**Background**

A student team in a university robotics group needs a walking robot for its final-year project and for the group's later experiments in gait and balance. It is a six-legged robot with two arms. It is steered by a wireless game pad, and in demonstrations it carries that pad itself.

**Goals**

- Walk on six legs, and keep walking while the arms carry a load.
- Hold 0.2 kg between both arms at least 300 mm above the floor, and shift it 120 mm from side to side at nearly constant height, as a moving counterweight.
- Change the length of every lower leg by at least 35 mm on command, while that leg carries its share of the robot.
- Walk for 20 minutes on one charge.
- Stop all drives with one switch on the robot.

**Constraints**

- One robot will be built.
- Standing on six legs, it must fit a test bench 650 mm square, with 75 mm free under the body.
- Mass without load: 4 kg at most, so that one person can lift it off the bench.
- It works indoors on hard floors and in trays of loose, dry soil.
- The game pad weighs 160 g, is about 160 mm wide and 22 to 28 mm thick where it is held. Its receiver measures 39 x 43 x 11 mm and runs on 5 V.
- A failed drive must be replaceable with hand tools.
- Cost matters a great deal: this is a cheap machine, paid from a student budget.
- The university workshop has lathes, mills, saws, welding, plastic printers and an electronics bench. Outside firms offer sheet metal work, castings, mouldings, springs, machined parts and circuit boards, and hobby suppliers deliver from stock.

---

**What the feet and joints must carry**

I allow 3.4 kg for the robot. With 0.2 kg in the arms it weighs 3.6 × 9.81 = 35.3 N. The hardest case is two of the six legs busy as arms: it then creeps on four, three feet stand and one can carry close to half, 17.7 N. That load, times the level distance from a joint to the foot, sizes the drives.

One type of servo for every joint keeps spares and brackets few. I choose a dual-shaft hobby servo with a case of 40 x 20 x 38 mm that stalls at 1.8 N m. I rate it at half, 0.9 N m. A free disc opposite the horn supports the link on both sides; only the foot drives do without it.

**Arms that are also legs**

Separate arms above six complete legs would need six more servos. At 64.5 g each with discs, that is 0.39 kg before any links, which leaves too little of the 4 kg. So the middle legs do both jobs.

Every leg has swing, lift and knee. For the sideways shift that is not enough. With its hip 111 mm from the middle, the lift at 90° and the knee at 135°, the middle of the gripping fork still stops 14 mm short of the robot's centre line. A shoulder with a fore-and-aft axis at x = ±37 mm, 74 mm inside the hip, tips the whole limb. The fork then travels from 110 mm on its own side to 37 mm beyond the middle, 147 mm in all. With the body level, the height of the pad's middle differs by only about 7 mm between the two ends, but the pad tilts by about 19° on the way. Halfway, the stride draws the arms' feet in to 3 mm; with them 12 mm out, as at both ends, the pad would rise about 9 mm there. Drawn in, the forks hold it about 1 mm below the mean of the two ends, and over the whole way its height stays within about 7 mm. The stride keeps the body leaning 6.8° sideways, though, and that makes it about 12 mm. At the ends of the shift the shoulder reaches 59° of its 60°, so little is left over.

Six legs with three joints, six foot drives and two shoulders make 26 servos.

**Short thighs for small servos**

The hip is 44 mm long and the thigh 73 mm. With the thigh level and the shin upright, a foot under 17.7 N asks 17.7 × 0.073 = 1.29 N m of the lift. A 100 mm thigh would ask 1.77 N m, practically stall. Even at 73 mm the feet must be gathered: at x = ±102, y = ±194 mm they stand 94 mm from the swing axis, so 50 mm from the lift axis, and the lift carries 0.88 N m. I expect 0.9 N m in the first step out of a splayed stance.

On six legs the middle feet stand at x = ±170 mm, 133 mm outside the shoulder axis. With a corner leg lifted, the middle foot beside it carries about 9.5 N. That gives 1.27 N m there, or about 0.85 N m once the limb's own weight relieves it. In a tripod gait that foot carries 12.5 N, and I expect about 1.2 N m after the same relief, so that gait is for short spells.

**A foot that slides and gives**

The lower leg must lengthen under load. A servo crank with a push rod could do it, but from a servo beside the shin the rod would lean about 32°. Pushing with 25 N, it would press the stem sideways with 16 N, and each footfall would go straight into the gears. I let a spring push the foot out and a 0.6 mm braided line pull it in.

I size this for 19 N on a leg that leans 17°. Along the stem that is 18 N. The side force of 5.6 N, 81 mm below the bush, presses on its two ends with 19 and 14 N. At a friction of 0.2 this adds 7 N, so 25 N is needed. The spring has 1.2 mm wire and 55 coils and is 205 mm long when free. At 0.35 N/mm it gives 28 N with the foot out (125.5 mm long) and 42 N with it in (85 mm).

The lever's eye comes 43 mm nearer to the line's guide over 135°, enough for the 40.5 mm stroke. The torque peaks at 36 N × 23.6 mm = 0.85 N m. Friction over the guide adds about a tenth, so the servo exceeds its rating briefly while winding in. Holding the foot in takes 42 N × 13 mm = 0.55 N m.

The stem is 17 mm across and runs in a turned acetal bush. The bush's square lower edge scrapes off soil. Two keys in the lid stop the stem from turning over its whole stroke.

**Two plates with the servos between them**

A corner leg puts 17.7 × 0.094 = 1.66 N m on its swing servo. Held on one face only, two rows of screws 14 mm apart would take 119 N as a couple. Plates on both faces, 42 mm between centres, take 40 N in their own planes. So the corner servos stand between two 4 mm plates. The shoulder servos lie between walls on the lower plate, with the battery in the front bay.

**Making one robot**

No mould or die pays for one robot. Plates, shoulder parts, shins and stems are PLA prints, laid so that layers run along the load where the shape allows. The stem stands upright instead, to slide on round layers. The lever is PETG, because it holds the line's clamp under lasting load.

Hips and thighs are laser-cut, bent aluminium 5052. A PLA plate as stiff as the 2 mm hip bracket would be nearly three times as thick. The thigh clips are 1.5 mm, so that their screw heads pass under the turning links. Twelve equal hip brackets and twelve equal clips, bolted back to back in pairs, keep this to two patterns. The brass guide is turned and its mouth rounded to 2 mm for the line.

**Power, leads and the stop switch**

A three-cell 11.1 V, 3,000 mAh pack feeds two 7 V, 25 A converters through a 30 A fuse. Each serves 13 servos. All 13 stalled draw 26 A, just over the converter's rating. Its 20 A blade fuse, noted in the wiring but not in the model yet, may take minutes to open at that, so the converter's thermal cut-out must be tested at this load. The converters hang on nylon spacers, clear of the PLA. A separate regulator supplies 5 V to the logic and receiver.

The small toggle switch cannot carry servo current, so it opens both converters' enable leads. For storage the battery connectors are parted.

Servo leads run outside the links with free loops at the joints, and their slack lies coiled over the board. Knee and foot leads are lengthened from 300 to 400 mm.

**Assembly and repair**

Servos are centred first, then thighs, shins and hips are built as units. Shoulders, corner servos and battery go on the lower plate, then come the upper plate, board and legs. Each free disc floats 0.4 mm, so a fork slides on and its screws then draw the disc out to it.

A leg comes off with the screws in two discs, once its three plugs are pulled. The foot servo is the awkward one: its cradle's screw heads lie between the shin's cheeks, so a right-angle driver is needed. The cradle also covers the screws of the knee's horn, so it must come off before the shin can leave the knee. The foot box is glued between its cheeks. The screws at the shoulder servos lie behind the battery and the rear pillars, which must come out first.

**Check against the brief**

- Walking on six and four legs: to be tested. For gathered feet and slow gaits the estimates reach 0.85 to 0.9 N m, which leaves no sure margin under an assumed rating of 0.9 N m; the servo's lasting torque must be measured first. The tripod gait exceeds the servo rating, and needs stronger shoulder servos for more than short spells.
- Load of 0.2 kg overhead: met by estimate, with the pad's middle about 380 mm up and 0.6 N m at a shoulder. An arm held straight out with 0.1 kg asks about 1.15 N m, so only briefly.
- Sideways shift: met by estimate, 147 mm with the body level, though the pad tilts by about 19°. The height stays within about 7 mm, or about 12 mm with the body leaning as in the programmed stride.
- Lower leg length: the stroke is met, 40.5 mm. Pushing out under load is to be tested: the margin is thin, 28 N against 25 N, and soil could use it up. A stronger spring would call for a stronger foot servo too.
- Running time: about 27 minutes expected, from 80% of 33 Wh at 59 W. To be tested.
- One stop switch: met. There are no brakes, so the robot sinks when it is used.
- Bench: met, about 570 mm wide and 550 mm long.
- Free height: met, 89 mm under the front converter with the body level.
- Mass: not shown yet against 4 kg. The 3.4 kg is an allowance. Servos with discs, battery and converters take 2.0 kg of it; prints, sheet parts, screws and wires must be added up before release. To be weighed.
- Dry soil: to be tested. The foot has its scraper, but no joint has a cover; covers must be added before it enters a tray.
- Game pad and receiver: met. The forks open from 16 to 44 mm, and the receiver has its own seat and a 5 V supply.
- Drive replacement: met with hand tools only if spares lie ready with plugs crimped on and, for knees and feet, leads already lengthened, as those are soldered. It is slow at the shoulders, knees and feet.
- Cost: not costed. Stock servos and prints help, but with 26 servos the parts must be priced against the student budget before any are ordered.

design.py (build123d, millimetres) builds the pieces and their assembly, and ends with product, the parts list, where each made piece names the folder of its shop programs. Its other words: bodies: what moves as one, the first standing still; joins: how the copies of a body hold; joints: a tree, each at 0 in the pose drawn; stops: copies that meet at the end of a range; couples: gears, screws, belts and cables; springs: their two ends; cables: drawn only; order: each copy with the way it comes from, and how far; show: about six seconds of the product at work; yearly: how many are made in a year; spec: the ratings, loads, sizes and flows of such a product; drives: what moves each axis; tools: tool points with their payload; balances: it walks, flies, swims or balances. Part 1 of 2:

FILE: design.py
"""Six-legged walking robot with 26 servos. The middle legs have a shoulder each and serve as arms."""
import math
from collections import defaultdict

from build123d import *


# ---- Servo, LD-220MG class. Z is the shaft, 0 midway between horn and idler; the case lies toward -X.
SERVO_NOSE, SERVO_TAIL, SERVO_WIDTH = 10, 30, 20
SERVO_TOP, SERVO_BOTTOM = 16.5, -21.5
SERVO_HEIGHT = SERVO_TOP - SERVO_BOTTOM
SERVO_SEAMS = (8, -14)
BOSS_D, BOSS_TOP = 13, 19.5
SPLINE_D, SPLINE_TEETH, SPLINE_FOOT, SPLINE_TOP = 5.9, 25, 12, 23.5
STUB_D, STUB_END, WELL_D, WELL_FLOOR = 5, -22, 10, -18.5
LEAD_Z, GROMMET = -17.5, 1.5
CASE_HOLES = [(x, y) for x in (-14, -28) for y in (-7.5, 7.5)]
CASE_THREAD = 6.5
SPAN = 25  # from the middle to the inside of a fork: the horn locates it, and the idler floats out to meet it
IDLER_FLOAT = 0.4  # each way; pushed home, the idler leaves a fork this much clearance
DISC_D, DISC_T, HUB_Z = 20, 3, 20
DISC_HOLES = [(7, 0), (0, 7), (-7, 0), (0, -7)]
CENTRE_HOLE = 7
CENTRE_FIT, CENTRE_FIT_PRINTED = 5.8, 6  # the head of the horn's centre screw is the link's pilot

# ---- Holes for the screws
M2_CLOSE, M2_CLEAR, M2_HEAD, M3_CLEAR, M3_HEAD = 2.2, 2.4, 4.2, 3.4, 6.2
PILOT_20, PILOT_22, PILOT_29 = 1.5, 1.9, 2.4
INSERT_D, INSERT_LENGTH, INSERT_HOLE = 4, 5, 6
GRIP = 2  # what is left under a sunk M2 head
PLAY = 0.3  # a side, where prints slide
JAW_PLAY = 0.15  # a side, where two jaws slide over a servo's case; its screws then close them
LEAD_IN, CASE_EDGE, SHEET_EDGE = 0.8, 0.5, 0.3  # on prints and discs, on the case, and on tumbled sheet

# ---- Skeleton
CORNER_X, CORNER_Y = 58, 111
SHOULDER_X, SHOULDER_LENGTH = 37, 74
HIP_LENGTH, THIGH_LENGTH = 44, 73

# ---- Bent brackets
HIP_T, HIP_WIDTH = 2, 24
HIP_BOLTS = [(y, z) for y in (-6.5, 6.5) for z in (-6.5, 6.5)]
HIP_SPARE_HOLES = [(0, -17), (0, 17)]
CLIP_T, CLIP_WIDTH, CLIP_END, CLIP_CORNER = 1.5, 21, -11, 2
CLIP_BOLTS = [(0, -10), (0, 10)]
CLIP_Z = (SERVO_TOP + SERVO_BOTTOM) / 2
JAW_SPAN = SERVO_HEIGHT / 2 + JAW_PLAY

# ---- Shin. The origin is on the knee axis, X outward, Z up the shin.
CHEEK_T = 4
CHEEK_FACE = SPAN + CHEEK_T
SHIN_BOTTOM = -124
CHEEK_OUTLINE = [(8.5, SHIN_BOTTOM), (18.5, -36), (19, 0), (19, 27), (10, 45)]
CHEEK_WINDOW = [(4, 14), (13.5, 14), (10.5, 33), (4, 33)]
CHEEK_SLIT = [(12.5, -38.5), (3, -53), (3, -94), (6, -94)]
CHEEK_TRIANGLE = [(-9, -31), (0, -46), (9, -31)]
TENON_W, TENON_H, TENON_Z, TENON_PLAY = 6, 12, -111, 0.25
SPACER_AF, SPACERS = 4, [(-13, -31), (13, -31)]
BOX_TOP, BOX_DEPTH_TOP, BOX_DEPTH_BOTTOM, BOX_CORNER = -49, 48, 40, 3
BOX_WALL = 2
LID_TOP, LID_RIM, LID_CROWN = -38, 2.5, (31, 45)
LID_SCREWS = [(0, -18.5), (0, 18.5)]
RIB_W, KEY_W, KEY_EDGE, RAIL_W = 2, 3, 9.6, 20

# ---- Sliding foot, at its upper stop
STEM_D, STEM_BOTTOM = 17, -157
STEM_TOP, COLLAR_D, COLLAR_H = -41, 24, 4
COLLAR_ROOT = STEM_TOP - COLLAR_H - (COLLAR_D - STEM_D) / 2
SPRING_D, SPRING_WIRE, SPRING_SEAT, SPRING_FREE, SPRING_COILS = 11.5, 1.2, -126, 205, 55
POST_D, POST_LENGTH, LINE_WAY = 8.6, 46, 2.6
GUIDE_D, GUIDE_FLANGE, GUIDE_HEAD, GUIDE_SHANK, GUIDE_BORE = 5, 8, 3, 5, 2
LINE_BEND, GUIDE_EDGE = 2, 0.3  # the radius that the line bends over, in the guide's mouth and under the lever's eye
KNOT_D, KNOT_ROOM = 5, 7
ANCHOR_D, ANCHOR_LENGTH, ANCHOR_Z = 2, 12, STEM_BOTTOM + 2
FOOT_D, FOOT_H, FOOT_SOLE, FOOT_EDGE = 24, 27, 5, 3
FOOT_BEAD, FOOT_BEAD_Z = 0.6, 7
FOOT_STRETCH = 0.6
LEVER_TRAVEL, LINE_RATIO = 135, 0.3  # degrees, and mm of line a degree
STROKE = LEVER_TRAVEL * LINE_RATIO
BUSH_BORE, BUSH_D, BUSH_FLANGE, BUSH_HEAD, BUSH_MOUTH, BUSH_EDGE = 17.3, 20.5, 26, 2.5, 1.5, 0.5
BUSH_PLAY = 0.2  # round it, under it and over it
BUSH_TOP = COLLAR_ROOT + (BUSH_BORE - STEM_D) / 2 + BUSH_MOUTH - STROKE
TUBE_TOP = BUSH_TOP - BUSH_HEAD
BUSH_SHANK = TUBE_TOP - (SHIN_BOTTOM + BOX_WALL + BUSH_PLAY)
FORK_Z, FORK_H, FORK_T, FORK_ROOT, FORK_TIP = -130.5, 8.6, 4, (4, 9.5), (57, 26)
FORK_SEAT, FORK_INSERT = STEM_D / 2 + 4, STEM_D / 2 - 0.3

# ---- Lever servo and its cradle
LEVER_SERVO = (9.5, CHEEK_FACE + SERVO_WIDTH / 2, 18)
CRADLE_BACK, CRADLE_FRONT, CRADLE_LIP, CRADLE_OUT = -17.5, 12, 18, 52
CRADLE_FLOOR, CRADLE_ROOF, CRADLE_RIDGE = -15, 33, 37
GUSSET_Z, GUSSET_Y, GUSSET_TIP = -28, 43, 1.5
CRADLE_SCREWS = [(13.5, 31.5), (-7, -17.5), (7, -17.5)]
LEVER_T, LEVER_ARM_T, LEVER_W, LEVER_OFFSET, LEVER_LENGTH, LEVER_EYE = 4, 6, 9, 6, 31, 27
LEVER_REST = -6  # its lean at the upper stop
EYE_D, EYE_FLARE, EYE_ANGLE = 2, 4, 110  # the flare is as wide open as prints without support
LINE_CLAMP, CLAMP_WASHER = (15.5, LEVER_OFFSET), (2.7, 6, 0.5)

# ---- Shoulder. The origin is on its axis, X outward.
PLATE_T, ARM_H, LOBE_W = 4, 25, 24
FORK_WEB, CRADLE_WEB = 34.8, 38.8
SHOULDER_BOLTS, SHOULDER_SINK = [(-6, -6), (6, 6)], 2.6
DISC_ROOM = 12.7  # radius that a hip bracket sweeps

# ---- Body. The origin is level with the lift axes.
DECK = SERVO_TOP + PLATE_T
BELLY = SERVO_BOTTOM - PLATE_T
PLATE_END, UPPER_SIDE, LOWER_SIDE, WAIST_X, WAIST_Y = 95, 44, 48, 27.5, 31
WALL_T, WALL_X = 3, 26.5
POSTS, POST_BOSS = [(-36, 42), (36, 42)], 3
BATTERY, BATTERY_Y, BATTERY_RAISE = (96, 47, 25), -55.5, 4
STRAP_W, STRAP_T = 16, 1.2
CONVERTER, CONVERTER_AT, CONVERTER_EAR, CONVERTER_GAP = (22, 30, 29), (52, -47), 3, 2
REAR_CONVERTER_AT = (-47, 62)
CONVERTER_SCREWS, STANDOFF_D, STANDOFF = [(-27, -9), (-27, 9)], 7, 6
NYLON_SCREW = CONVERTER_EAR + STANDOFF + INSERT_LENGTH
OUTLET_X, OUTLET_PITCH = 1, 5.5
WIRE_LUG, WIRE_LUG_Y, WIRE_LUG_Z = (3, 14, 12), -39, DECK + 7
FINS, FIN_PITCH, FIN_DEPTH = 7, 4, 7
ALARM, ALARM_AT = (24, 11, 26), (-4, -88.5)
RECEIVER, RECEIVER_X, RECEIVER_TILT, RECEIVER_NOSE = (39, 43, 11), -3, 7, 6
FUSE, FUSE_AT = (16, 32, 24), (34, -66)
SWITCH_BODY, SWITCH_BUSH, SWITCH_THROW = (13, 8, 10), 8, 15
SWITCH_AT = (24, -109, DECK + SWITCH_BODY[1] / 2)
ANGLE_W, ANGLE_HOLE, ANGLE_FOOT, ANGLE_CORNER = 11, 6.2, 29.5, 2
ANGLE_RISE, ANGLE_SCREWS = SWITCH_AT[2] - SERVO_TOP, [(0, 18), (0, 26)]
REGULATOR, REGULATOR_AT = (20, 32, 10), (-8, 58)

# ---- Controller board. Its origin is the middle of its underside.
BOARD, BOARD_CORNER, BOARD_Y, BOARD_RAISE = (72, 108, 1.6), 3, 22, 9
BOARD_HOLES = [(x, y) for x in (-26, 26) for y in (-49, 49)]
# Sockets and plugs have the sizes of JST XH; the origin is in the middle of the row of pins
PITCH, PIN, PIN_H, CONTACT_GRIP = 2.5, 0.64, 4.5, 0.02
HEADER_END, HEADER_FRONT, HEADER_DEPTH, HEADER_H, HEADER_WALL, HEADER_FLOOR = 2.45, 2.35, 5.75, 7, 0.75, 2
PLUG_H, PLUG_PLAY, PLUG_KEY, PLUG_LIP = 7.8, 0.1, 1.2, 0.8
CHANNELS, ROW_PITCH, COLUMNS, BANK_Y = 13, 8, (29, 16), 4
SERVO_SOCKETS = {side: [(side * COLUMNS[k % 2], side * BANK_Y + (k - (CHANNELS - 1) / 2) * ROW_PITCH / 2) for k in range(CHANNELS)] for side in (-1, 1)}
TERMINALS, TERMINAL, TERMINAL_PITCH, TERMINAL_MOUTH = {-1: (-28, 35), 1: (22, -35)}, (12.5, 19, 21.5), 9.52, 6
PAD_HEADER_AT, PAD_PINS = (6, -16), 7
LOGIC_HEADER_AT, LOGIC_PINS = (16, 49), 3
COUPLING, COUPLING_DEPTH, COUPLING_Z = (19, 5, 13), 4, 6.5

# ---- Wiring
WIRE, POWER_WIRE, LINE, CURL = 1.3, 3.4, 0.6, 5
BUNDLE, TAPE_T, TAPE_W = (4.6, 3.2), 0.5, 12
SPLICE_T, SPLICE_LENGTH = 0.8, 20
BULLET_D, BULLET_LENGTH, ALARM_PLUG, ALARM_FUSE = 6, 22, (5.6, 3.6, 20), (5, 3.4, 12)
DECK_TAPE_W, DECK_TAPE_Y = 15, -68
COIL_R, COIL_RISE, COIL_POINTS = 10.5, 1.6, 5
LEG_COILS, ARM_COILS = {"lever": 1, "knee": 1, "lift": 1, "swing": 0}, {"lever": 2, "knee": 2, "lift": 1, "swing": 1}

BODY_HEIGHT, BODY_PITCH, BODY_ROLL = 145.5, -4.4, -6.8
LEVER_POSE = 10
FOOT_OUT = LEVER_POSE * LINE_RATIO
LEGS = {  # name: side, end, pose
    "front right": (1, -1, (0, 1.3, -9.3, -1.3)),
    "front left": (-1, -1, (0, -5, 17.6, -10.5)),
    "rear left": (-1, 1, (0, 14, 38.2, -13.2)),
    "rear right": (1, 1, (0, -2, 13.6, -15.6)),
    "left arm": (-1, 0, (37.3, -6, 74.6, 79.8)),
    "right arm": (1, 0, (42.3, 4.2, 70.3, 87.6)),
}
LIMITS = {"shoulder": (-20, 60), "swing": (-60, 60), "lift": (-90, 90), "knee": (-40, 135), "lever": (0, LEVER_TRAVEL)}
GAMEPAD_AT, GAMEPAD_TURN = (-30.9, 6.7, 239.6), (-5.3, 6.7, 1.3)

UP = (Align.CENTER, Align.CENTER, Align.MIN)
DOWN = (Align.CENTER, Align.CENTER, Align.MAX)


def level(z):
    return Plane.XY.offset(z)


def across(x):
    """Sketch plane of (y, z) at x."""
    return Plane.YZ.offset(x)


def beside(y):
    """Sketch plane of (x, z) at y; it extrudes toward -Y."""
    return Plane.XZ.offset(-y)


def mirrored(half):
    return [*half, *((-x, y) for x, y in reversed(half))]


def heading(side, end):
    """The way that a leg's mount points, seen from above."""
    return math.degrees(math.atan2(end, side))


CORNERS = [Pos(side * CORNER_X, end * CORNER_Y) * Rot(0, 0, heading(side, end)) for side, end, _ in LEGS.values() if end]
CORNER_HOLES = [tuple((at * Pos(*p)).position)[:2] for at in CORNERS for p in CASE_HOLES]
SHOULDER_HOLES = [(side * (SHOULDER_X + x), z) for side in (-1, 1) for x, z in CASE_HOLES]
RECEIVER_SEAT = Pos(RECEIVER_X, -PLATE_END, DECK) * Rot(RECEIVER_TILT, 0, 0)
COUPLING_SEAT = Pos(0, RECEIVER[1] - COUPLING_DEPTH, COUPLING_Z) * Rot(-90, 0, 0)
BOARD_SEAT = Pos(0, BOARD_Y, DECK + BOARD_RAISE)
ANGLE_SEAT = Pos(*SWITCH_AT[:2], SERVO_TOP)
CONVERTER_SEATS = {-1: Pos(*REAR_CONVERTER_AT, SERVO_TOP) * Rot(0, 0, 180), 1: Pos(*CONVERTER_AT, BELLY)}


# ======== Bent pieces
def u_section(web, end, half, t):
    """Side view of a U from its flanges' end to the outside of its web, bent at one thickness."""
    with BuildSketch(Plane.XZ) as section:
        inward = math.copysign(t, end - web)
        with Locations(((web + end) / 2, 0)):
            Rectangle(abs(web - end), 2 * (half + t))
        fillet([v for v in section.vertices() if abs(v.X - web) < 0.01], 2 * t)
        with Locations(((web + end) / 2 + inward, 0)):
            Rectangle(abs(web - end), 2 * half, mode=Mode.SUBTRACT)
        fillet([v for v in section.vertices() if abs(v.X - web - inward) < 0.01], t)
    return section.sketch


def mouth_edges(fork, axis, half, at_mouth):
    """The edges at the mouth of a fork whose jaws lie half to each side along the axis."""
    inside = lambda p: abs(abs(p.dot(axis.direction)) - half) < 0.01
    return [edge for edge in fork.edges() if inside(edge @ 0) and inside(edge @ 1) and at_mouth((edge @ 0.5).X)]


def make_hip_bracket():
    web, radius = HIP_LENGTH / 2, HIP_WIDTH / 2
    section = u_section(web, -radius, SPAN, HIP_T)
    with BuildPart() as bracket:
        extrude(section, radius, both=True)
        with BuildSketch():
            Circle(radius)
            Rectangle(web, HIP_WIDTH, align=(Align.MIN, Align.CENTER))
        extrude(amount=2 * SPAN, both=True, mode=Mode.INTERSECT)
        chamfer(mouth_edges(bracket, Axis.Z, SPAN, lambda x: x < 0), SHEET_EDGE)
        with BuildSketch():
            Circle(CENTRE_FIT / 2)
            with Locations(*DISC_HOLES):
                Circle(M2_CLOSE / 2)
        extrude(amount=2 * SPAN, both=True, mode=Mode.SUBTRACT)
        with BuildSketch(across(web)):
            with Locations(*HIP_BOLTS):
                Circle(M3_CLEAR / 2)
            with Locations(*HIP_SPARE_HOLES):
                Circle(M2_CLEAR / 2)
        extrude(amount=-HIP_T, mode=Mode.SUBTRACT)
    return bracket.part


def make_thigh_clip():
    web = -THIGH_LENGTH / 2
    section = u_section(web, CLIP_END, JAW_SPAN, CLIP_T)
    with BuildPart() as clip:
        extrude(section, CLIP_WIDTH / 2, both=True)
        fillet(clip.edges().filter_by(Axis.Z).group_by(Axis.X)[-1], CLIP_CORNER)
        chamfer(mouth_edges(clip, Axis.Z, JAW_SPAN, lambda x: x > CLIP_END - 0.01), SHEET_EDGE)
        with BuildSketch():
            with Locations(*CASE_HOLES):
                Circle(M2_CLEAR / 2)
        extrude(amount=SPAN, both=True, mode=Mode.SUBTRACT)
        with BuildSketch(across(web)):
            with Locations(*CLIP_BOLTS):
                Circle(M3_CLEAR / 2)
        extrude(amount=CLIP_T, mode=Mode.SUBTRACT)
    return clip.part


def make_switch_angle():
    """Its foot lies under the upper plate, and the switch's nut clamps its upright. Z = 0 and Y = 0 are its inner faces."""
    t, top = CLIP_T, ANGLE_RISE + ANGLE_W / 2
    with BuildPart() as angle:
        with BuildSketch(Plane.YZ) as section:
            Polygon((-t, -t), (ANGLE_FOOT, -t), (ANGLE_FOOT, 0), (0, 0), (0, top), (-t, top), align=None)
            fillet(section.vertices().sort_by_distance((-t, -t))[0], 2 * t)
            fillet(section.vertices().sort_by_distance((0, 0))[0], t)
        extrude(amount=ANGLE_W / 2, both=True)
        fillet(angle.edges().filter_by(Axis.Y).group_by(Axis.Z)[-1] + angle.edges().filter_by(Axis.Z).group_by(Axis.Y)[-1], ANGLE_CORNER)
        with Locations(beside(0)), Locations((0, ANGLE_RISE)):
            Cylinder(ANGLE_HOLE / 2, t, align=UP, mode=Mode.SUBTRACT)
        with Locations(*ANGLE_SCREWS):
            Hole(M2_CLEAR / 2, t)
    return angle.part


# ======== Shin
def cheek(centre_hole, screw_holes):
    """A side plate of the shin, lying on its inner face."""
    with BuildPart() as plate:
        with BuildSketch() as face:
            Polygon(*mirrored(CHEEK_OUTLINE), align=None)
            rows = face.vertices().group_by(Axis.Y)
            fillet(rows[0] + rows[-1], 4)
            fillet([v for v in face.vertices() if v.Y == CHEEK_OUTLINE[-2][1]], 18)
        extrude(amount=CHEEK_T)
        with BuildSketch() as windows:
            Polygon(*CHEEK_WINDOW, align=None)
            Polygon(*CHEEK_SLIT, align=None)
            mirror(about=Plane.YZ)
            Polygon(*CHEEK_TRIANGLE, align=None)
            fillet(windows.vertices(), 0.6)
            with Locations((0, TENON_Z)):
                Rectangle(TENON_W, TENON_H)
            Circle(centre_hole / 2)
            with Locations(*DISC_HOLES, *SPACERS):
                Circle(M2_CLEAR / 2)
        extrude(amount=CHEEK_T, mode=Mode.SUBTRACT)
        with Locations(level(GRIP)), Locations(*DISC_HOLES, *SPACERS):
            Cylinder(M2_HEAD / 2, CHEEK_T, align=UP, mode=Mode.SUBTRACT)
        # The cradle's screws lie flush, clear of the knee servo and the line
        for spot in screw_holes:
            with Locations(Pos(*spot) * Rot(180, 0, 0)):
                CounterSinkHole(M2_CLEAR / 2, 2, CHEEK_T, counter_sink_angle=90)
    return plate.part


def make_horn_cheek():
    return cheek(CENTRE_FIT_PRINTED, [(-x, z) for x, z in CRADLE_SCREWS])


def make_idler_cheek():
    return cheek(CENTRE_HOLE, [])


def box_section(z, depth, width=2 * SPAN, wall=0):
    with BuildSketch(level(z)) as section:
        Rectangle(depth - 2 * wall, width - 2 * wall)
        chamfer(section.vertices(), BOX_CORNER - wall / 2)
    return section.sketch


def make_shin_box():
    floor, seat, hole = SHIN_BOTTOM + BOX_WALL, (BUSH_D + BUSH_PLAY) / 2, STEM_D / 2 + 2 * PLAY
    outside = [box_section(SHIN_BOTTOM, BOX_DEPTH_BOTTOM), box_section(BOX_TOP, BOX_DEPTH_TOP)]
    inside = [box_section(floor, BOX_DEPTH_BOTTOM, wall=BOX_WALL), box_section(BOX_TOP, BOX_DEPTH_TOP, wall=BOX_WALL)]
    with BuildPart() as box:
        loft(outside, ruled=True)
        loft(inside, ruled=True, mode=Mode.SUBTRACT)
        # The tube that seats the bush, and four ribs that brace it; two run on up to the bosses
        with BuildSketch(level(floor)):
            Circle(seat + BOX_WALL)
            Rectangle(RIB_W, 2 * SPAN - BOX_WALL)
        extrude(amount=TUBE_TOP - floor)
        with BuildSketch(Plane.XZ):
            Polygon(*mirrored([(BOX_DEPTH_BOTTOM / 2 - 1, floor), (seat + BOX_WALL / 2, TUBE_TOP)]), align=None)
        extrude(amount=RIB_W / 2, both=True)
        with BuildSketch(level(TUBE_TOP)):
            Rectangle(RIB_W, 2 * SPAN - BOX_WALL)
            Rectangle(RIB_W, 2 * LID_SCREWS[1][1] - RIB_W, mode=Mode.SUBTRACT)
        extrude(amount=BOX_TOP - TUBE_TOP)
        with BuildSketch(Plane.XZ):
            Polygon((0, SHIN_BOTTOM), (hole, SHIN_BOTTOM), (hole, floor), (seat, floor), (seat, TUBE_TOP - BUSH_EDGE), (seat + BUSH_EDGE, TUBE_TOP), (0, TUBE_TOP), align=None)
        revolve(axis=Axis.Z, mode=Mode.SUBTRACT)
        # Bosses for the lid's screws
        with Locations(level(BOX_TOP)), Locations(*LID_SCREWS):
            Cylinder(3.6, 11, align=DOWN)
            with Locations((0, 0, -11)):
                Cone(1.2, 3.6, 4, align=DOWN)
            Cylinder(PILOT_29 / 2, 9.4, align=DOWN, mode=Mode.SUBTRACT)
        # Tenons for the cheeks, sloped underneath to print
        low, high = TENON_Z - TENON_H / 2 + TENON_PLAY, TENON_Z + TENON_H / 2 - TENON_PLAY
        with BuildSketch(Plane.YZ):
            Polygon((SPAN, low), (CHEEK_FACE - 0.4, low + CHEEK_T), (CHEEK_FACE - 0.4, high), (SPAN, high), align=None)
            mirror(about=Plane.YZ)
        extrude(amount=TENON_W / 2 - TENON_PLAY, both=True)
    return box.part


def make_box_lid():
    rim, inner, width = BOX_TOP + LID_RIM, SPAN - BOX_WALL, 2 * (SPAN - PLAY)
    rail, end = COLLAR_D / 2 + 2 * PLAY, BUSH_TOP + BUSH_PLAY
    outside = [box_section(BOX_TOP, BOX_DEPTH_TOP, width), box_section(rim, BOX_DEPTH_TOP, width), box_section(LID_TOP, *LID_CROWN)]
    with BuildPart() as lid:
        loft(outside, ruled=True)
        # Room for the collar
        with BuildSketch(Plane.XZ):
            Polygon(*mirrored([(BOX_DEPTH_TOP / 2 - 3, BOX_TOP), (BOX_DEPTH_TOP / 2 - 3, rim - 1), (LID_CROWN[0] / 2 - 1, STEM_TOP)]), align=None)
        extrude(amount=COLLAR_D / 2 + 1, both=True, mode=Mode.SUBTRACT)
        # Four pegs locate it in the box's corners
        with Locations(level(BOX_TOP)), GridLocations(BOX_DEPTH_TOP - 2 * BOX_WALL - 4.8, 2 * inner - 10, 2, 2):
            Cone(1.4, 2, 2, align=DOWN)
        # Post that guides the spring, bored for the line
        with Locations(level(STEM_TOP)):
            Cylinder(POST_D / 2, POST_LENGTH, align=DOWN)
        chamfer(lid.edges().group_by(Axis.Z)[0], 1)
        # Two rails with keys that run unbroken through the collar's whole stroke. Their pointed ends hold the bush down
        with BuildSketch(Plane.XZ):
            Polygon((rail, STEM_TOP), (rail, end + LEAD_IN), (rail + LEAD_IN, end), (rail + BOX_WALL, end), (rail + BOX_WALL, STEM_TOP), align=None)
        rails = revolve(axis=Axis.Z, mode=Mode.PRIVATE)
        add(rails & Box(RAIL_W, 2 * SPAN, -2 * SHIN_BOTTOM, mode=Mode.PRIVATE))
        for side in (-1, 1):
            with BuildSketch(beside(side * KEY_EDGE)):
                Polygon(*mirrored([(KEY_W / 2 - LEAD_IN, end), (KEY_W / 2, end + LEAD_IN), (KEY_W / 2, STEM_TOP)]), align=None)
            extrude(amount=rail + BOX_WALL / 2 - KEY_EDGE, dir=(0, side, 0))
        with Locations(level(LID_TOP)):
            Cylinder(LINE_WAY / 2, 2 * POST_LENGTH, align=DOWN, mode=Mode.SUBTRACT)
            Cylinder(GUIDE_D / 2 + 0.15, GUIDE_SHANK + 0.4, align=DOWN, mode=Mode.SUBTRACT)
            with Locations((0, 0, -GUIDE_SHANK - 0.4)):
                Cone(LINE_WAY / 2, GUIDE_D / 2 + 0.15, 1.5, align=DOWN, mode=Mode.SUBTRACT)
            with Locations(*LID_SCREWS):
                Hole(1.6)
    return lid.part


def make_foot_stem():
    r, collar, bore, way = STEM_D / 2, COLLAR_D / 2, SPRING_D / 2 + 0.4, LINE_WAY / 2
    knot, keyway, slot = STEM_BOTTOM + KNOT_ROOM, KEY_W / 2 + PLAY, ANCHOR_D + PLAY
    with BuildPart() as stem:
        with BuildSketch(Plane.XZ):
            Polygon((KNOT_D / 2, STEM_BOTTOM), (r - 0.5, STEM_BOTTOM), (r, STEM_BOTTOM + 0.8), (r, COLLAR_ROOT), (collar, STEM_TOP - COLLAR_H), (collar, STEM_TOP),
                    (bore + 0.5, STEM_TOP), (bore, STEM_TOP - 0.5), (bore, SPRING_SEAT), (way, SPRING_SEAT), (way, knot + 2), (KNOT_D / 2, knot), align=None)
        revolve(axis=Axis.Z)
        # Keyways for the lid's keys, flared where those enter
        for side in (-1, 1):
            with BuildSketch(beside(side * (KEY_EDGE - PLAY))):
                Polygon(*mirrored([(keyway, COLLAR_ROOT), (keyway, STEM_TOP - LEAD_IN), (keyway + LEAD_IN, STEM_TOP)]), align=None)
            extrude(amount=collar, dir=(0, side, 0), mode=Mode.SUBTRACT)
        # Seat for the steel pin that the line is tied round; the rubber foot shuts it in
        with BuildSketch(Plane.XZ), Locations((0, ANCHOR_Z + ANCHOR_D / 2)):
            RectangleRounded(slot, 3 * ANCHOR_D, slot / 2 - 0.1, align=(Align.CENTER, Align.MAX))
        extrude(amount=ANCHOR_LENGTH / 2 + PLAY, both=True, mode=Mode.SUBTRACT)
        # Hole for the grip fork's insert
        with Locations(across(r)), Locations((0, FORK_Z)):
            Cylinder(INSERT_D / 2, INSERT_HOLE, align=DOWN, mode=Mode.SUBTRACT)
    return stem.part


def make_foot_bush():
    """The stem runs in acetal. The square lower edge scrapes soil off it, and the mouth stops the collar. Z = 0 is under the flange."""
    bore, outside = BUSH_BORE / 2, BUSH_D / 2
    with BuildPart() as bush:
        with BuildSketch(Plane.XZ):
            Polygon((bore, -BUSH_SHANK), (outside - BUSH_EDGE, -BUSH_SHANK), (outside, BUSH_EDGE - BUSH_SHANK), (outside, 0), (BUSH_FLANGE / 2, 0),
                    (BUSH_FLANGE / 2, BUSH_HEAD), (bore + BUSH_MOUTH, BUSH_HEAD), (bore, BUSH_HEAD - BUSH_MOUTH), align=None)
        revolve(axis=Axis.Z)
    return bush.part


def make_foot_spring():
    # 28 N with the foot out and 42 N with it in. A leg under 19 N that leans 17 degrees takes 25 N to push out, with friction of 0.2 in the bush.
    with BuildPart() as spring:
        Cylinder(SPRING_D / 2, STEM_TOP - SPRING_SEAT + FOOT_OUT, align=UP)
        Hole(SPRING_D / 2 - SPRING_WIRE)
    return spring.part


def make_line_guide():
    with BuildPart() as guide:
        Cylinder(GUIDE_FLANGE / 2, GUIDE_HEAD, align=UP)
        Cylinder(GUIDE_D / 2, GUIDE_SHANK, align=DOWN)
        chamfer(guide.edges().group_by(Axis.Z)[0] + guide.edges().group_by(Axis.Z)[-1], GUIDE_EDGE)
        Hole(GUIDE_BORE / 2)
        # The line runs over this radius at every stroke
        fillet(guide.faces().sort_by(Axis.Z)[-1].inner_wires()[0].edges(), LINE_BEND)
    return guide.part


def make_grip_fork():
    (x0, y0), (x1, y1) = FORK_ROOT, FORK_TIP
    with BuildPart() as fork:
        with BuildSketch() as plan:
            crotch = y0 + (y1 - y0) * (FORK_SEAT - x0) / (x1 - x0) - FORK_T
            prong = [(x0, y0), (x1, y1), (x1, y1 - FORK_T), (FORK_SEAT, crotch)]
            Polygon(*((x, -y) for x, y in prong), *reversed(prong), align=None)
            fillet(plan.vertices().group_by(Axis.X)[-1], 1)
            Circle(STEM_D / 2, mode=Mode.SUBTRACT)
        extrude(amount=FORK_H / 2, both=True)
        with Locations(across(FORK_SEAT)):
            Cylinder(M3_CLEAR / 2, FORK_SEAT, align=DOWN, mode=Mode.SUBTRACT)
    return fork.part


def make_servo_cradle():
    x, y, z = LEVER_SERVO
    back, low, high, side = x + SERVO_BOTTOM, z - SERVO_TAIL - PLAY, z + SERVO_NOSE + PLAY, y + SERVO_WIDTH / 2 + PLAY
    with BuildPart() as cradle:
        with BuildSketch(across(CRADLE_BACK)):
            Polygon((CHEEK_FACE, CRADLE_FLOOR), (CRADLE_OUT, CRADLE_FLOOR), (CRADLE_OUT, CRADLE_ROOF), (CHEEK_FACE, CRADLE_RIDGE), align=None)
        extrude(amount=CRADLE_LIP - CRADLE_BACK)
        with BuildSketch(across(CRADLE_BACK)):
            Polygon((CHEEK_FACE, GUSSET_Z), (CHEEK_FACE + GUSSET_TIP, GUSSET_Z), (GUSSET_Y, CRADLE_FLOOR), (CHEEK_FACE, CRADLE_FLOOR), align=None)
        extrude(amount=CRADLE_FRONT + 2 - CRADLE_BACK)
        # The outer wall ends short of the roof's and the floor's lips
        with BuildSketch(level(CRADLE_FLOOR)):
            Polygon((CRADLE_FRONT, CRADLE_OUT), (CRADLE_FRONT, side), (CRADLE_LIP, side - 6), (CRADLE_LIP, CRADLE_OUT), align=None)
        extrude(amount=CRADLE_RIDGE - CRADLE_FLOOR, mode=Mode.SUBTRACT)
        # Pocket for the servo, which is laid in from the cheek's side
        with BuildSketch(across(back)):
            Polygon((CHEEK_FACE, low - CASE_EDGE), (CHEEK_FACE + CASE_EDGE, low), (side, low), (side, high), (CHEEK_FACE + CASE_EDGE, high), (CHEEK_FACE, high + CASE_EDGE), align=None)
        extrude(amount=CRADLE_LIP - back, mode=Mode.SUBTRACT)
        # Slit beside the outer wall
        with Locations((back + 1, CRADLE_OUT, (low + high) / 2)):
            Box(2, 8, high - low - 2, mode=Mode.SUBTRACT)
        # The notch for grommet and lead runs through the roof and is open to the cheek, so that the lead goes in unbent
        with Locations((x + LEAD_Z, y + 4.8, high)):
            Box(6.4, SERVO_WIDTH, 12, align=(Align.CENTER, Align.MAX, Align.MIN), mode=Mode.SUBTRACT)
        # Groove and screw for the servo's stub
        with Locations(Plane((CRADLE_BACK, y, z), z_dir=(-1, 0, 0))):
            CounterSinkHole(M3_CLEAR / 2, 3.36, depth=6, counter_sink_angle=90)
        with BuildSketch(across(back)):
            SlotCenterPoint((CHEEK_FACE, z), (y, z), STUB_D + 2 * PLAY)
        extrude(amount=STUB_END - SERVO_BOTTOM, mode=Mode.SUBTRACT)
        with Locations(beside(CHEEK_FACE)), Locations(*CRADLE_SCREWS):
            Cylinder(PILOT_20 / 2, 8.6, align=DOWN, mode=Mode.SUBTRACT)
    return cradle.part


def make_foot_lever():
    with BuildPart() as lever:
        Cylinder(DISC_D / 2 + 0.5, LEVER_T, align=UP)
        with BuildSketch():
            with Locations(((LEVER_LENGTH - DISC_D / 2) / 2, LEVER_OFFSET)):
                RectangleRounded(LEVER_LENGTH + DISC_D / 2, LEVER_W, 3)
        extrude(amount=LEVER_ARM_T)
        with BuildSketch(level(LEVER_ARM_T)):
            SlotCenterPoint((LEVER_EYE - 7, LEVER_OFFSET), (LEVER_EYE, LEVER_OFFSET), 3)
        extrude(amount=-1, mode=Mode.SUBTRACT)
        with Locations(level(LEVER_ARM_T)):
            Hole(3)
            with Locations(LINE_CLAMP):
                Hole(PILOT_22 / 2)
            with Locations(*DISC_HOLES):
                CounterBoreHole(M2_CLEAR / 2, M2_HEAD / 2, LEVER_ARM_T - GRIP)
        # The eye is flared and rounded on the side where the line leaves it and swivels
        throat = (EYE_D / 2, (EYE_FLARE - EYE_D) / 2 / math.tan(math.radians(EYE_ANGLE / 2)))
        with BuildSketch(Plane.XZ.shift_origin((LEVER_EYE, 0, 0)).offset(-LEVER_OFFSET)) as eye:
            Polygon((0, 0), (EYE_FLARE / 2, 0), throat, (EYE_D / 2, LEVER_ARM_T), (0, LEVER_ARM_T), align=None)
            fillet(eye.vertices().sort_by_distance(throat)[0], LINE_BEND)
        revolve(axis=Axis((LEVER_EYE, LEVER_OFFSET, 0), (0, 0, 1)), mode=Mode.SUBTRACT)
    return lever.part


# ======== Shoulder
def make_shoulder_fork():
    with BuildPart() as fork:
        with BuildSketch() as plan:
            Polygon((-ARM_H / 2, -CHEEK_FACE), (CRADLE_WEB, -CHEEK_FACE), (CRADLE_WEB, CHEEK_FACE), (-ARM_H / 2, CHEEK_FACE),
                    (-ARM_H / 2, SPAN), (FORK_WEB, SPAN), (FORK_WEB, -SPAN), (-ARM_H / 2, -SPAN), align=None)
            columns = plan.vertices().group_by(Axis.X)
            fillet(columns[1] + columns[2], 4)
        extrude(amount=ARM_H / 2, both=True)
        # The arms' ends are cut at 45 degrees, to print without support
        chamfer(fork.edges().filter_by(Axis.Y).group_by(Axis.X)[0], 7.4)
        chamfer(mouth_edges(fork, Axis.Y, SPAN, lambda x: x < 0), LEAD_IN)
        for side in (-1, 1):
            with Locations(Plane((0, side * CHEEK_FACE, 0), x_dir=(1, 0, 0), z_dir=(0, side, 0))):
                Hole(CENTRE_FIT_PRINTED / 2, CHEEK_T)
                with Locations(*DISC_HOLES):
                    CounterBoreHole(M2_CLEAR / 2, M2_HEAD / 2, CHEEK_T - GRIP, CHEEK_T)
        with Locations(across(CRADLE_WEB)), Locations(*SHOULDER_BOLTS):
            Hole(M3_CLEAR / 2, PLATE_T)
    return fork.part


def make_shoulder_cradle():
    tail, nose = SHOULDER_LENGTH - SERVO_TAIL - PLAY, SHOULDER_LENGTH - 9
    low, high = CLIP_Z - JAW_SPAN, CLIP_Z + JAW_SPAN
    with BuildPart() as cradle:
        with BuildSketch(Plane.XZ) as side:
            Polygon((CRADLE_WEB, BELLY), (nose, BELLY), (nose, low - LEAD_IN), (nose - LEAD_IN, low), (tail, low),
                    (tail, high), (nose - LEAD_IN, high), (nose, high + LEAD_IN), (nose, DECK), (CRADLE_WEB, DECK), align=None)
            fillet(side.vertices().group_by(Axis.X)[0], 1.5)
        extrude(amount=LOBE_W / 2, both=True)
        with Locations((SHOULDER_LENGTH, 0)):
            Cylinder(DISC_ROOM, 3 * SPAN, mode=Mode.SUBTRACT)
            with Locations(*CASE_HOLES):
                Cylinder(M2_CLEAR / 2, 3 * SPAN, mode=Mode.SUBTRACT)
        with Locations(across(tail)), Locations(*SHOULDER_BOLTS):
            CounterBoreHole(M3_CLEAR / 2, M3_HEAD / 2, SHOULDER_SINK, tail - CRADLE_WEB)
    return cradle.part


# ======== Body
def plate_outline(side):
    """Four lobes for the corner servos, and a waist for the shoulders."""
    lobe = lambda along, off: tuple((Pos(CORNER_X, CORNER_Y) * Rot(0, 0, 45) * Pos(along, off)).position)[:2]
    outer, inner = lobe(-9, -LOBE_W / 2), lobe(-9, LOBE_W / 2)
    quarter = [(WAIST_X, WAIST_Y), (side, WAIST_Y), (side, outer[1] - outer[0] + side), outer, inner, (inner[0] - inner[1] + PLATE_END, PLATE_END)]
    with BuildSketch() as outline:
        Polygon(*mirrored([(x, -y) for x, y in reversed(quarter)] + quarter), align=None)
        fillet([v for v in outline.vertices() if abs(v.Y) < PLATE_END + 1], 3)
        with Locations(*CORNERS):
            Circle(DISC_ROOM, mode=Mode.SUBTRACT)
        with Locations(*CORNER_HOLES):
            Circle(M2_CLEAR / 2, mode=Mode.SUBTRACT)
    return outline.sketch


def along_the_bed(part):
    """The plates fit the printer only with their length along X."""
    with BuildPart() as turned:
        add(part, rotation=(0, 0, 90))
    return turned.part


def make_lower_plate():
    outline = plate_outline(LOWER_SIDE)
    with BuildPart() as plate:
        with BuildSketch(level(BELLY)):
            add(outline)
            # Slots for the battery strap, and windows in the rear bay
            with Locations((0, BATTERY_Y)), GridLocations(0, BATTERY[1] + STRAP_T + 1, 1, 2):
                Rectangle(STRAP_W + 2, STRAP_T + 1, mode=Mode.SUBTRACT)
            with Locations((24, 66), (-32, 66)):
                RectangleRounded(14, 20, 4, mode=Mode.SUBTRACT)
            RectangleRounded(20, 24, 4, mode=Mode.SUBTRACT)
        extrude(amount=PLATE_T)
        # Walls for the shoulder servos, with a lead-in at each end; the rests stand free of them, so that they can give
        with BuildSketch(level(SERVO_BOTTOM)), Locations((0, CLIP_Z)), PolarLocations(0, 2):
            Polygon(*mirrored([(WALL_X - LEAD_IN, JAW_SPAN), (WALL_X, JAW_SPAN + LEAD_IN), (WALL_X, SERVO_HEIGHT / 2 + WALL_T)]), align=None)
        extrude(amount=SERVO_HEIGHT)
        with BuildSketch(level(SERVO_BOTTOM)):
            with Locations((-16, CLIP_Z), (16, CLIP_Z)):
                Rectangle(WALL_T, SERVO_HEIGHT - 2 * WALL_T)
        extrude(amount=-SERVO_WIDTH / 2 - SERVO_BOTTOM - 0.1)
        with BuildSketch(Plane.XZ):
            with Locations(*SHOULDER_HOLES):
                Circle(M2_CLEAR / 2)
        extrude(amount=SPAN, both=True, mode=Mode.SUBTRACT)
        # Two ribs carry the battery, with a fence behind it; one takes the converter's inserts
        with Locations((0, BATTERY_Y, SERVO_BOTTOM)), GridLocations(2 * (CONVERTER_AT[0] + CONVERTER_SCREWS[0][0]), 0, 2, 1):
            Box(8, BATTERY[1] + 2, BATTERY_RAISE, align=UP)
            with Locations((0, BATTERY[1] / 2 + 1.2)):
                Box(8, 2, BATTERY_RAISE + 5, align=UP)
        with Locations(level(SERVO_BOTTOM)), Locations(*POSTS):
            Cylinder(4.5, POST_BOSS, align=UP)
            Cylinder(M3_CLEAR / 2, 3 * PLATE_T, mode=Mode.SUBTRACT)
        with Locations(CONVERTER_SEATS[1]), Locations(*CONVERTER_SCREWS):
            Cylinder(INSERT_D / 2, INSERT_HOLE, align=UP, mode=Mode.SUBTRACT)
    return along_the_bed(plate.part)


def make_upper_plate():
    outline = plate_outline(UPPER_SIDE)
    seat = RECEIVER[1] - RECEIVER_NOSE
    with BuildPart() as plate:
        with BuildSketch(level(SERVO_TOP)):
            add(outline)
            with Locations(SWITCH_AT[:2]), Locations(*ANGLE_SCREWS):
                Circle(M2_CLEAR / 2, mode=Mode.SUBTRACT)
            with Locations(*POSTS):
                Circle(M3_CLEAR / 2, mode=Mode.SUBTRACT)
            # Windows under the board
            with Locations((0, 0), (5, 50)):
                RectangleRounded(30, 26, 5, mode=Mode.SUBTRACT)
        extrude(amount=PLATE_T)
        # Sloping seat for the receiver
        with BuildSketch(across(RECEIVER_X)):
            Polygon((-PLATE_END, DECK), (seat - PLATE_END - 1, DECK), (seat - PLATE_END - 1, DECK + (seat - 1) * math.tan(math.radians(RECEIVER_TILT))), align=None)
        extrude(amount=RECEIVER[0] / 2 - 2, both=True)
        # Bosses with heat-set inserts for the rear converter and for the board
        with Locations(CONVERTER_SEATS[-1]), Locations(*CONVERTER_SCREWS):
            Cylinder(INSERT_D, INSERT_HOLE + 2, align=UP)
        with Locations(BOARD_SEAT), Locations(*BOARD_HOLES):
            Cylinder(INSERT_D, BOARD_RAISE + PLATE_T, align=DOWN)
            Cylinder(INSERT_D / 2, INSERT_HOLE + 1, align=DOWN, mode=Mode.SUBTRACT)
        with Locations(CONVERTER_SEATS[-1]), Locations(*CONVERTER_SCREWS):
            Cylinder(INSERT_D / 2, INSERT_HOLE, align=UP, mode=Mode.SUBTRACT)
        # A lug holds the two 7 V wires out of the right shoulder's way
        with Locations((UPPER_SIDE - WIRE_LUG[0], WIRE_LUG_Y, DECK)):
            Box(*WIRE_LUG, align=UP)
        with Locations(across(UPPER_SIDE - WIRE_LUG[0])), Locations((WIRE_LUG_Y, WIRE_LUG_Z)), GridLocations(OUTLET_PITCH, 0, 2, 1):
            Cylinder(POWER_WIRE / 2 + PLAY, WIRE_LUG[0], mode=Mode.SUBTRACT)
    return along_the_bed(plate.part)


def make_controller_board():
    with BuildPart() as board:
        with BuildSketch():
            RectangleRounded(*BOARD[:2], BOARD_CORNER)
            with Locations(*BOARD_HOLES):
                Circle(1.6, mode=Mode.SUBTRACT)
        extrude(amount=BOARD[2])
    return board.part


# ======== Bought units
def make_servo():
    with BuildPart() as case:
        with BuildSketch(level(SERVO_BOTTOM)):
            with Locations(((SERVO_NOSE - SERVO_TAIL) / 2, 0)):
                Rectangle(SERVO_NOSE + SERVO_TAIL, SERVO_WIDTH)
        extrude(amount=SERVO_HEIGHT)
        chamfer(case.edges().filter_by(Axis.Z), 0.8)
        chamfer(case.edges().group_by(Axis.Z)[0] + case.edges().group_by(Axis.Z)[-1], CASE_EDGE)
        for z in SERVO_SEAMS:
            with BuildSketch(level(z)), Locations(((SERVO_NOSE - SERVO_TAIL) / 2, 0)):
                Rectangle(SERVO_NOSE + SERVO_TAIL, SERVO_WIDTH)
                Rectangle(SERVO_NOSE + SERVO_TAIL - 0.6, SERVO_WIDTH - 0.6, mode=Mode.SUBTRACT)
            extrude(amount=0.4, mode=Mode.SUBTRACT)
        Cylinder(BOSS_D / 2, BOSS_TOP, align=UP)
        with Locations(level(WELL_FLOOR)):
            Cylinder(WELL_D / 2, WELL_FLOOR - SERVO_BOTTOM, align=DOWN, mode=Mode.SUBTRACT)
        Cylinder(STUB_D / 2, -STUB_END, align=DOWN)
        with Locations((SERVO_NOSE, 0, LEAD_Z)):
            Box(2 * GROMMET, 5, 5)
        with Locations(level(SPLINE_FOOT)):
            Cylinder(SPLINE_D / 2 + 0.05, SPAN, align=UP, mode=Mode.SUBTRACT)
        with Locations(level(STUB_END)):
            Cylinder(1.5, 8, align=UP, mode=Mode.SUBTRACT)
        with Locations(level(SERVO_TOP), level(SERVO_BOTTOM + CASE_THREAD)), Locations(*CASE_HOLES):
            Cylinder(1, CASE_THREAD, align=DOWN, mode=Mode.SUBTRACT)
    return case.part


def spline_section():
    """The 25-tooth spline of standard hobby servos."""
    turn = math.pi / SPLINE_TEETH
    with BuildSketch(level(HUB_Z)) as section:
        Polygon(*[((r := SPLINE_D / 2 - 0.02 - 0.3 * (k % 2)) * math.cos(k * turn), r * math.sin(k * turn)) for k in range(2 * SPLINE_TEETH)], align=None)
    return section.sketch


def make_servo_output():
    section = spline_section()
    with BuildPart() as shaft:
        extrude(section, SPLINE_TOP - HUB_Z)
        with Locations(level(SPLINE_FOOT)):
            Cylinder(SPLINE_D / 2, HUB_Z - SPLINE_FOOT, align=UP)
        with Locations(level(SPLINE_TOP)):
            Cylinder(1.5, 6.5, align=DOWN, mode=Mode.SUBTRACT)
    return shaft.part


def make_horn():
    section = spline_section()
    with BuildPart() as horn:
        with BuildSketch(Plane.XZ):
            Polygon((1.6, HUB_Z), (6.5, HUB_Z), (6.5, SPAN - DISC_T), (DISC_D / 2, SPAN - DISC_T), (DISC_D / 2, SPAN - LEAD_IN), (DISC_D / 2 - LEAD_IN, SPAN), (1.6, SPAN), align=None)
        revolve(axis=Axis.Z)
        extrude(section, SPLINE_TOP - HUB_Z, mode=Mode.SUBTRACT)
        with Locations(level(SPAN)), Locations(*DISC_HOLES):
            Hole(1)
    return horn.part


def make_idler():
    """Its screw lies below its face, so that it is captive before a fork slides over it."""
    bore, hub, back = STUB_D / 2 + 0.04, WELL_D / 2 - PLAY, DISC_T - SPAN
    inner, outer = WELL_FLOOR - IDLER_FLOAT, STUB_END + IDLER_FLOAT
    with BuildPart() as idler:
        with BuildSketch(Plane.XZ):
            Polygon((M3_HEAD / 2, -SPAN), (DISC_D / 2 - LEAD_IN, -SPAN), (DISC_D / 2, LEAD_IN - SPAN), (DISC_D / 2, back), (hub, back), (hub, inner),
                    (bore + SHEET_EDGE, inner), (bore, inner - SHEET_EDGE), (bore, outer), (M3_HEAD / 2, outer), align=None)
        revolve(axis=Axis.Z)
        with Locations(level(back)), Locations(*DISC_HOLES):
            Hole(1)
    return idler.part


def make_rubber_foot():
    with BuildPart() as foot:
        Cylinder(FOOT_D / 2, FOOT_H, align=UP)
        fillet(foot.edges().group_by(Axis.Z)[0], FOOT_EDGE)
        fillet(foot.edges().group_by(Axis.Z)[-1], 1)
        with Locations(level(FOOT_BEAD_Z)):
            Torus(FOOT_D / 2, FOOT_BEAD)
        with Locations(level(FOOT_H)):
            Hole((STEM_D - FOOT_STRETCH) / 2, FOOT_H - FOOT_SOLE)
    return foot.part


def make_spacer(flats, length, d, depth):
    with BuildPart() as spacer:
        with BuildSketch():
            RegularPolygon(flats / 2, 6, major_radius=False)
        extrude(amount=length)
        with Locations(level(length), level(depth)):
            Cylinder(d / 2, depth, align=DOWN, mode=Mode.SUBTRACT)
    return spacer.part


def make_block(size, edge):
    with BuildPart() as block:
        Box(*size, align=UP)
        fillet(block.edges(), edge)
    return block.part


def make_strap():
    length, height = BATTERY[1], BATTERY[2] + BATTERY_RAISE + PLATE_T
    with BuildPart() as strap:
        with BuildSketch(Plane.YZ), Locations((0, height / 2 - PLATE_T)):
            RectangleRounded(length + 2 * STRAP_T, height + 2 * STRAP_T, STRAP_T)
            Rectangle(length, height, mode=Mode.SUBTRACT)
        extrude(amount=STRAP_W / 2, both=True)
    return strap.part


def make_converter():
    """It hangs beside a plate's edge, so that air passes its fins. Only nylon spacers and screws join its ear to the PLA."""
    width, length, height = CONVERTER
    inner = CONVERTER_SCREWS[0][0] - 5
    with BuildPart() as converter:
        with Locations(level(-CONVERTER_GAP)):
            Box(*CONVERTER, align=DOWN)
            fillet(converter.edges().filter_by(Axis.Z).group_by(Axis.X)[0], 1.5)
            with Locations((width / 2, 0)), GridLocations(0, FIN_PITCH, 1, FINS):
                Box(2 * FIN_DEPTH, FIN_PITCH - 1.5, height, align=DOWN, mode=Mode.SUBTRACT)
        with BuildSketch(level(-STANDOFF)):
            with Locations(((inner - width / 4) / 2, 0)):
                RectangleRounded(-inner - width / 4, length - 3, 3)
            with Locations(*CONVERTER_SCREWS):
                Circle(M3_CLEAR / 2, mode=Mode.SUBTRACT)
        extrude(amount=-CONVERTER_EAR)
    return converter.part


def make_alarm():
    with BuildPart() as alarm:
        Box(*ALARM, align=UP)
        fillet(alarm.edges().filter_by(Axis.Z), 1)
        with Locations(beside(-ALARM[1] / 2)), Locations((0, 9)), GridLocations(11, 0, 2, 1):
            Hole(1, 2)
    return alarm.part


def make_receiver_coupling(grip=0):
    with BuildPart() as coupling:
        Box(COUPLING[0] - grip, COUPLING[1] - grip, COUPLING[2], align=UP)
        chamfer(coupling.edges().filter_by(Axis.Z).group_by(Axis.Y)[0], 1.5)
    return coupling.part


def make_receiver():
    width, length, height = RECEIVER
    coupling = make_receiver_coupling(CONTACT_GRIP)
    with BuildPart() as receiver:
        with BuildSketch(Plane.YZ) as side:
            Polygon((0, 0), (length, 0), (length, height - 1), (length * 0.4, height + 1), (0, height - 1), align=None)
            fillet(side.vertices().sort_by(Axis.Y)[-1], 60)
        extrude(amount=width / 2, both=True)
        fillet(receiver.faces().sort_by(Axis.X)[0].edges() + receiver.faces().sort_by(Axis.X)[-1].edges(), 1)
        # Windows of its two lamps, and its pairing key
        with BuildSketch(Plane.XZ):
            with Locations((-7, 6), (1, 6)):
                Circle(1)
            with Locations((10, 6)):
                SlotOverall(7, 3)
        extrude(amount=-0.6, mode=Mode.SUBTRACT)
        # Seam between its two shells
        with BuildSketch(level(2.5)), Locations((0, length / 2)):
            Rectangle(width, length)
            RectangleRounded(width - 0.6, length - 0.6, 1, mode=Mode.SUBTRACT)
        extrude(amount=0.4, mode=Mode.SUBTRACT)
        # Keyed socket for its lead
        with Locations(COUPLING_SEAT):
            add(coupling, mode=Mode.SUBTRACT)
    return receiver.part


def make_fuse_holder():
    width, length, height = FUSE
    with BuildPart() as holder:
        Box(width, length, height / 2, align=UP)
        with Locations(level(height / 2)):
            Box(width - 3, length - 7, height / 2, align=UP)
        fillet(holder.edges().group_by(Axis.Z)[-1], 4)
        fillet(holder.edges().filter_by(Axis.Z).group_by(Axis.Z)[0], 3)
    return holder.part

def make_switch():
    """The face of its body is z = 0."""
    with BuildPart() as switch:
        Box(*SWITCH_BODY, align=DOWN)
        Cylinder(3, SWITCH_BUSH, align=UP)
        with Locations(level(-SWITCH_BODY[2])), GridLocations(4.6, 0, 3, 1):
            Box(0.8, 2, 4, align=DOWN)
        with Locations(level(SWITCH_BUSH - 5)):
            Cylinder(2.4, 6, align=UP, mode=Mode.SUBTRACT)
    return switch.part


def make_switch_lever():
    with BuildPart() as lever:
        Sphere(2.35)
        Cone(1.1, 1.5, 11, align=UP)
        fillet(lever.edges().group_by(Axis.Z)[-1], 1)
    return lever.part


def make_header(pins):
    """A shroud with two slots in one wall: the plug's keys go in one way only."""
    length, middle = (pins - 1) * PITCH + 2 * HEADER_END, HEADER_FRONT - HEADER_DEPTH / 2
    with BuildPart() as header:
        with Locations((0, middle)):
            Box(length, HEADER_DEPTH, HEADER_H, align=UP)
        with BuildSketch(level(HEADER_FLOOR)):
            with Locations((0, middle)):
                Rectangle(length - 2 * HEADER_WALL, HEADER_DEPTH - 2 * HEADER_WALL)
            with Locations((0, HEADER_FRONT)), GridLocations((pins - 1) * PITCH, 0, 2, 1):
                Rectangle(PLUG_KEY + 2 * PLUG_PLAY, 4 * HEADER_WALL)
        extrude(amount=HEADER_H, mode=Mode.SUBTRACT)
        with Locations(level(HEADER_FLOOR)), GridLocations(PITCH, 0, pins, 1):
            Box(PIN, PIN, PIN_H, align=UP)
    return header.part


def make_plug(pins):
    """Two keys on one side, and a lip to pull it by."""
    length, middle, wall = (pins - 1) * PITCH + 2 * HEADER_END, HEADER_FRONT - HEADER_DEPTH / 2, HEADER_WALL + PLUG_PLAY
    with BuildPart() as plug:
        with Locations((0, middle)):
            Box(length - 2 * wall, HEADER_DEPTH - 2 * wall, PLUG_H, align=UP)
        chamfer(plug.edges().group_by(Axis.Z)[0], 0.4)
        with Locations((0, HEADER_FRONT, 0.5)), GridLocations((pins - 1) * PITCH, 0, 2, 1):
            Box(PLUG_KEY, 2 * wall, PLUG_H - 0.5, align=(Align.CENTER, Align.MAX, Align.MIN))
        with Locations((0, middle, PLUG_H)):
            Box(length, HEADER_DEPTH, PLUG_LIP, align=DOWN)
        with GridLocations(PITCH, 0, pins, 1):
            Box(PIN - CONTACT_GRIP, PIN - CONTACT_GRIP, PIN_H + 0.5, align=UP, mode=Mode.SUBTRACT)
    return plug.part


def make_terminal():
    depth, length, height = TERMINAL
    with BuildPart() as terminal:
        Box(*TERMINAL, align=UP)
        chamfer(terminal.edges().filter_by(Axis.Y).group_by(Axis.Z)[-1], 2)
        with Locations(level(height)), GridLocations(0, TERMINAL_PITCH, 1, 2):
            Hole(2.2, 2)
        with Locations(across(depth / 2)), Locations((0, TERMINAL_MOUTH)), GridLocations(TERMINAL_PITCH, 0, 2, 1):
            Box(4.4, 4.4, 4, align=DOWN, mode=Mode.SUBTRACT)
    return terminal.part


def make_sleeve(wall, length):
    """Tape or heat-shrink round two servo leads."""
    with BuildPart() as sleeve:
        with BuildSketch():
            RectangleRounded(*(side + 2 * wall for side in BUNDLE), 1 + wall)
            RectangleRounded(*BUNDLE, 1, mode=Mode.SUBTRACT)
        extrude(amount=length / 2, both=True)
    return sleeve.part


def make_deck_tape():
    """It runs from the receiver's side across the deck and down its left edge."""
    start, edge = RECEIVER_X - RECEIVER[0] / 2, -UPPER_SIDE
    with BuildPart() as tape:
        with BuildSketch(beside(DECK_TAPE_Y)):
            Polygon((start, DECK), (start, DECK + TAPE_T), (edge - TAPE_T, DECK + TAPE_T), (edge - TAPE_T, SERVO_TOP), (edge, SERVO_TOP), (edge, DECK), align=None)
        extrude(amount=DECK_TAPE_W / 2, both=True)
    return tape.part


def make_bullet():
    with BuildPart() as bullet:
        Cylinder(BULLET_D / 2, BULLET_LENGTH)
        chamfer(bullet.edges().filter_by(GeomType.CIRCLE), 0.8)
        Hole(POWER_WIRE / 2)
    return bullet.part


def make_inline(size):
    """A coupling or a fuse on the alarm's two wires."""
    with BuildPart() as inline:
        Box(*size)
        chamfer(inline.edges().filter_by(Axis.Z), 0.5)
        Box(2 * WIRE, WIRE, size[2], mode=Mode.SUBTRACT)
    return inline.part


def make_gamepad():
    """X across it, Y toward its shoulder keys, Z out of its face."""
    pod, stick, face = 45, (21.5, -22), 15
    grip = Plane((pod + 3, -4, -2), z_dir=(13, -40, -3))
    with BuildPart() as pad:
        with Locations((pod, 0, 1)):
            Cylinder(22, 28)
        fillet(pad.edges().filter_by(GeomType.CIRCLE), 2.5)
        with BuildPart(mode=Mode.PRIVATE) as handle:
            with Locations(grip):
                Cone(16, 15, 59, align=UP)
            fillet(handle.edges().filter_by(GeomType.CIRCLE).sort_by(Axis.Y)[0], 13.5)
        add(handle.part)
        with BuildSketch(beside(25)):
            with Locations((pod, -2)):
                RectangleRounded(24, 24, 4)
        extrude(amount=14)
        with BuildSketch(beside(27.5)):
            with Locations((pod, 4), (pod, -7)):
                RectangleRounded(17, 7, 2)
        extrude(amount=4)
        with BuildSketch(Plane(origin=(*stick, 0), x_dir=(1, 0, 0), z_dir=(0, -1, 0))):
            Polygon((0, -11), (11, -11), (15, -7), (15, 10), (12.5, 13), (8, 14), (4, 16), (4, 20), (10.5, 20), (11, 22), (9.5, 24), (5, 25.3), (0, 25.6), align=None)
        revolve(axis=Axis((*stick, 0), (0, 0, 1)))
        mirror(about=Plane.YZ)
        with BuildSketch(Plane.YZ):
            RectangleRounded(42, 22, 4)
        extrude(amount=pod, both=True)
        with Locations(level(face)), Locations((pod, 0)), PolarLocations(12, 4):
            Cylinder(4.6, 3, align=UP)
        with BuildSketch(level(face)), Locations((-pod, 0)), PolarLocations(9, 4):
            Polygon((-6, 0), (-2.5, -4), (4.5, -4), (4.5, 4), (-2.5, 4), align=None)
        extrude(amount=2.5)
        with BuildSketch(level(11)), Locations((-11, -1), (11, -1), (0, -12)):
            RectangleRounded(8, 4.5, 1)
        extrude(amount=1.5)
    return pad.part


# ======== Screws and nuts
def make_pan_screw(d, length, head, height, point=None):
    tip = point or 0.12 * d
    with BuildPart() as screw:
        with BuildSketch(Plane.XZ):
            Polygon((0, -length), (0.2 if point else d / 2 - tip, -length), (d / 2, tip - length), (d / 2, 0), (head / 2, 0), (head / 2, 0.45 * height), (0.3 * head, height), (0, height), align=None)
        revolve(axis=Axis.Z)
        with Locations(level(height)), PolarLocations(0, 2, angular_range=180):
            Box(0.5 * head, 0.12 * head, height / 2, align=DOWN, mode=Mode.SUBTRACT)
    return screw.part


def make_cap_screw(length):
    """M2."""
    with BuildPart() as screw:
        Cylinder(1.9, 2, align=UP)
        Cylinder(1, length, align=DOWN)
        with BuildSketch(level(2)):
            RegularPolygon(0.75, 6, major_radius=False)
        extrude(amount=-1.1, mode=Mode.SUBTRACT)
    return screw.part


def make_button_screw(length):
    """M3."""
    with BuildPart() as screw:
        with BuildSketch(Plane.XZ):
            Polygon((0, -length), (1.15, -length), (1.5, 0.35 - length), (1.5, 0), (2.85, 0), (2.85, 0.25), (2.6, 0.65), (1.3, 1.65), (0, 1.65), align=None)
        revolve(axis=Axis.Z)
        with BuildSketch(level(1.65)):
            RegularPolygon(1, 6, major_radius=False)
        extrude(amount=-1.1, mode=Mode.SUBTRACT)
    return screw.part


def make_sunk_screw(length):
    """M3."""
    with BuildPart() as screw:
        Cone(1.5, 3.36, 1.86, align=DOWN)
        Cylinder(1.5, length, align=DOWN)
        with BuildSketch():
            RegularPolygon(1, 6, major_radius=False)
        extrude(amount=-1.2, mode=Mode.SUBTRACT)
    return screw.part


def make_pointed_screw(d, length):
    with BuildPart() as screw:
        with BuildSketch(Plane.XZ):
            Polygon((0, -length), (0.1, -length), (d / 2, 1.2 * d - length), (d / 2, -d / 2), (d, 0), (0, 0), align=None)
        revolve(axis=Axis.Z)
        with PolarLocations(0, 2, angular_range=180):
            Box(d, 0.24 * d, 0.4 * d, align=DOWN, mode=Mode.SUBTRACT)
    return screw.part


def make_nut(d, flats, height):
    with BuildPart() as nut:
        with BuildSketch():
            RegularPolygon(flats / 2, 6, major_radius=False)
            Circle(d / 2, mode=Mode.SUBTRACT)
        extrude(amount=height)
    return nut.part


def make_lock_nut():
    """M3, with a nylon ring."""
    with BuildPart() as nut:
        add(make_nut(3, 5.5, 2.4))
        with Locations(level(2.4)):
            Cone(2.6, 2.2, 1.6, align=UP)
        Hole(1.5)
    return nut.part


def make_ring(bore, outside, height):
    with BuildPart() as ring:
        Cylinder(outside / 2, height, align=UP)
        Hole(bore / 2)
    return ring.part


def make_anchor_pin():
    with BuildPart() as pin:
        Cylinder(ANCHOR_D / 2, ANCHOR_LENGTH, align=UP)
        chamfer(pin.edges().filter_by(GeomType.CIRCLE), 0.2)
    return pin.part


def make_insert():
    with BuildPart() as insert:
        Cylinder(INSERT_D / 2, INSERT_LENGTH, align=DOWN)
        Hole(1.5)
    return insert.part


# ======== Where everything sits, in the order of assembly
# Screws in horns, spacers and plain nuts go in with medium threadlocker
BODY = Pos(0, 0, BODY_HEIGHT) * Rot(BODY_PITCH, BODY_ROLL, 0)
X, Y, Z, FLIP = Vector(1, 0, 0), Vector(0, 1, 0), Vector(0, 0, 1), Rot(180, 0, 0)
places, bodies, idlers = defaultdict(list), {"body": []}, {}
joins, joints, drives, couples, stops, springs, cables, tools = [], [], [], [], [], [], [], []


def frame(origin, x_dir, z_dir):
    return Plane(origin, x_dir, z_dir).location
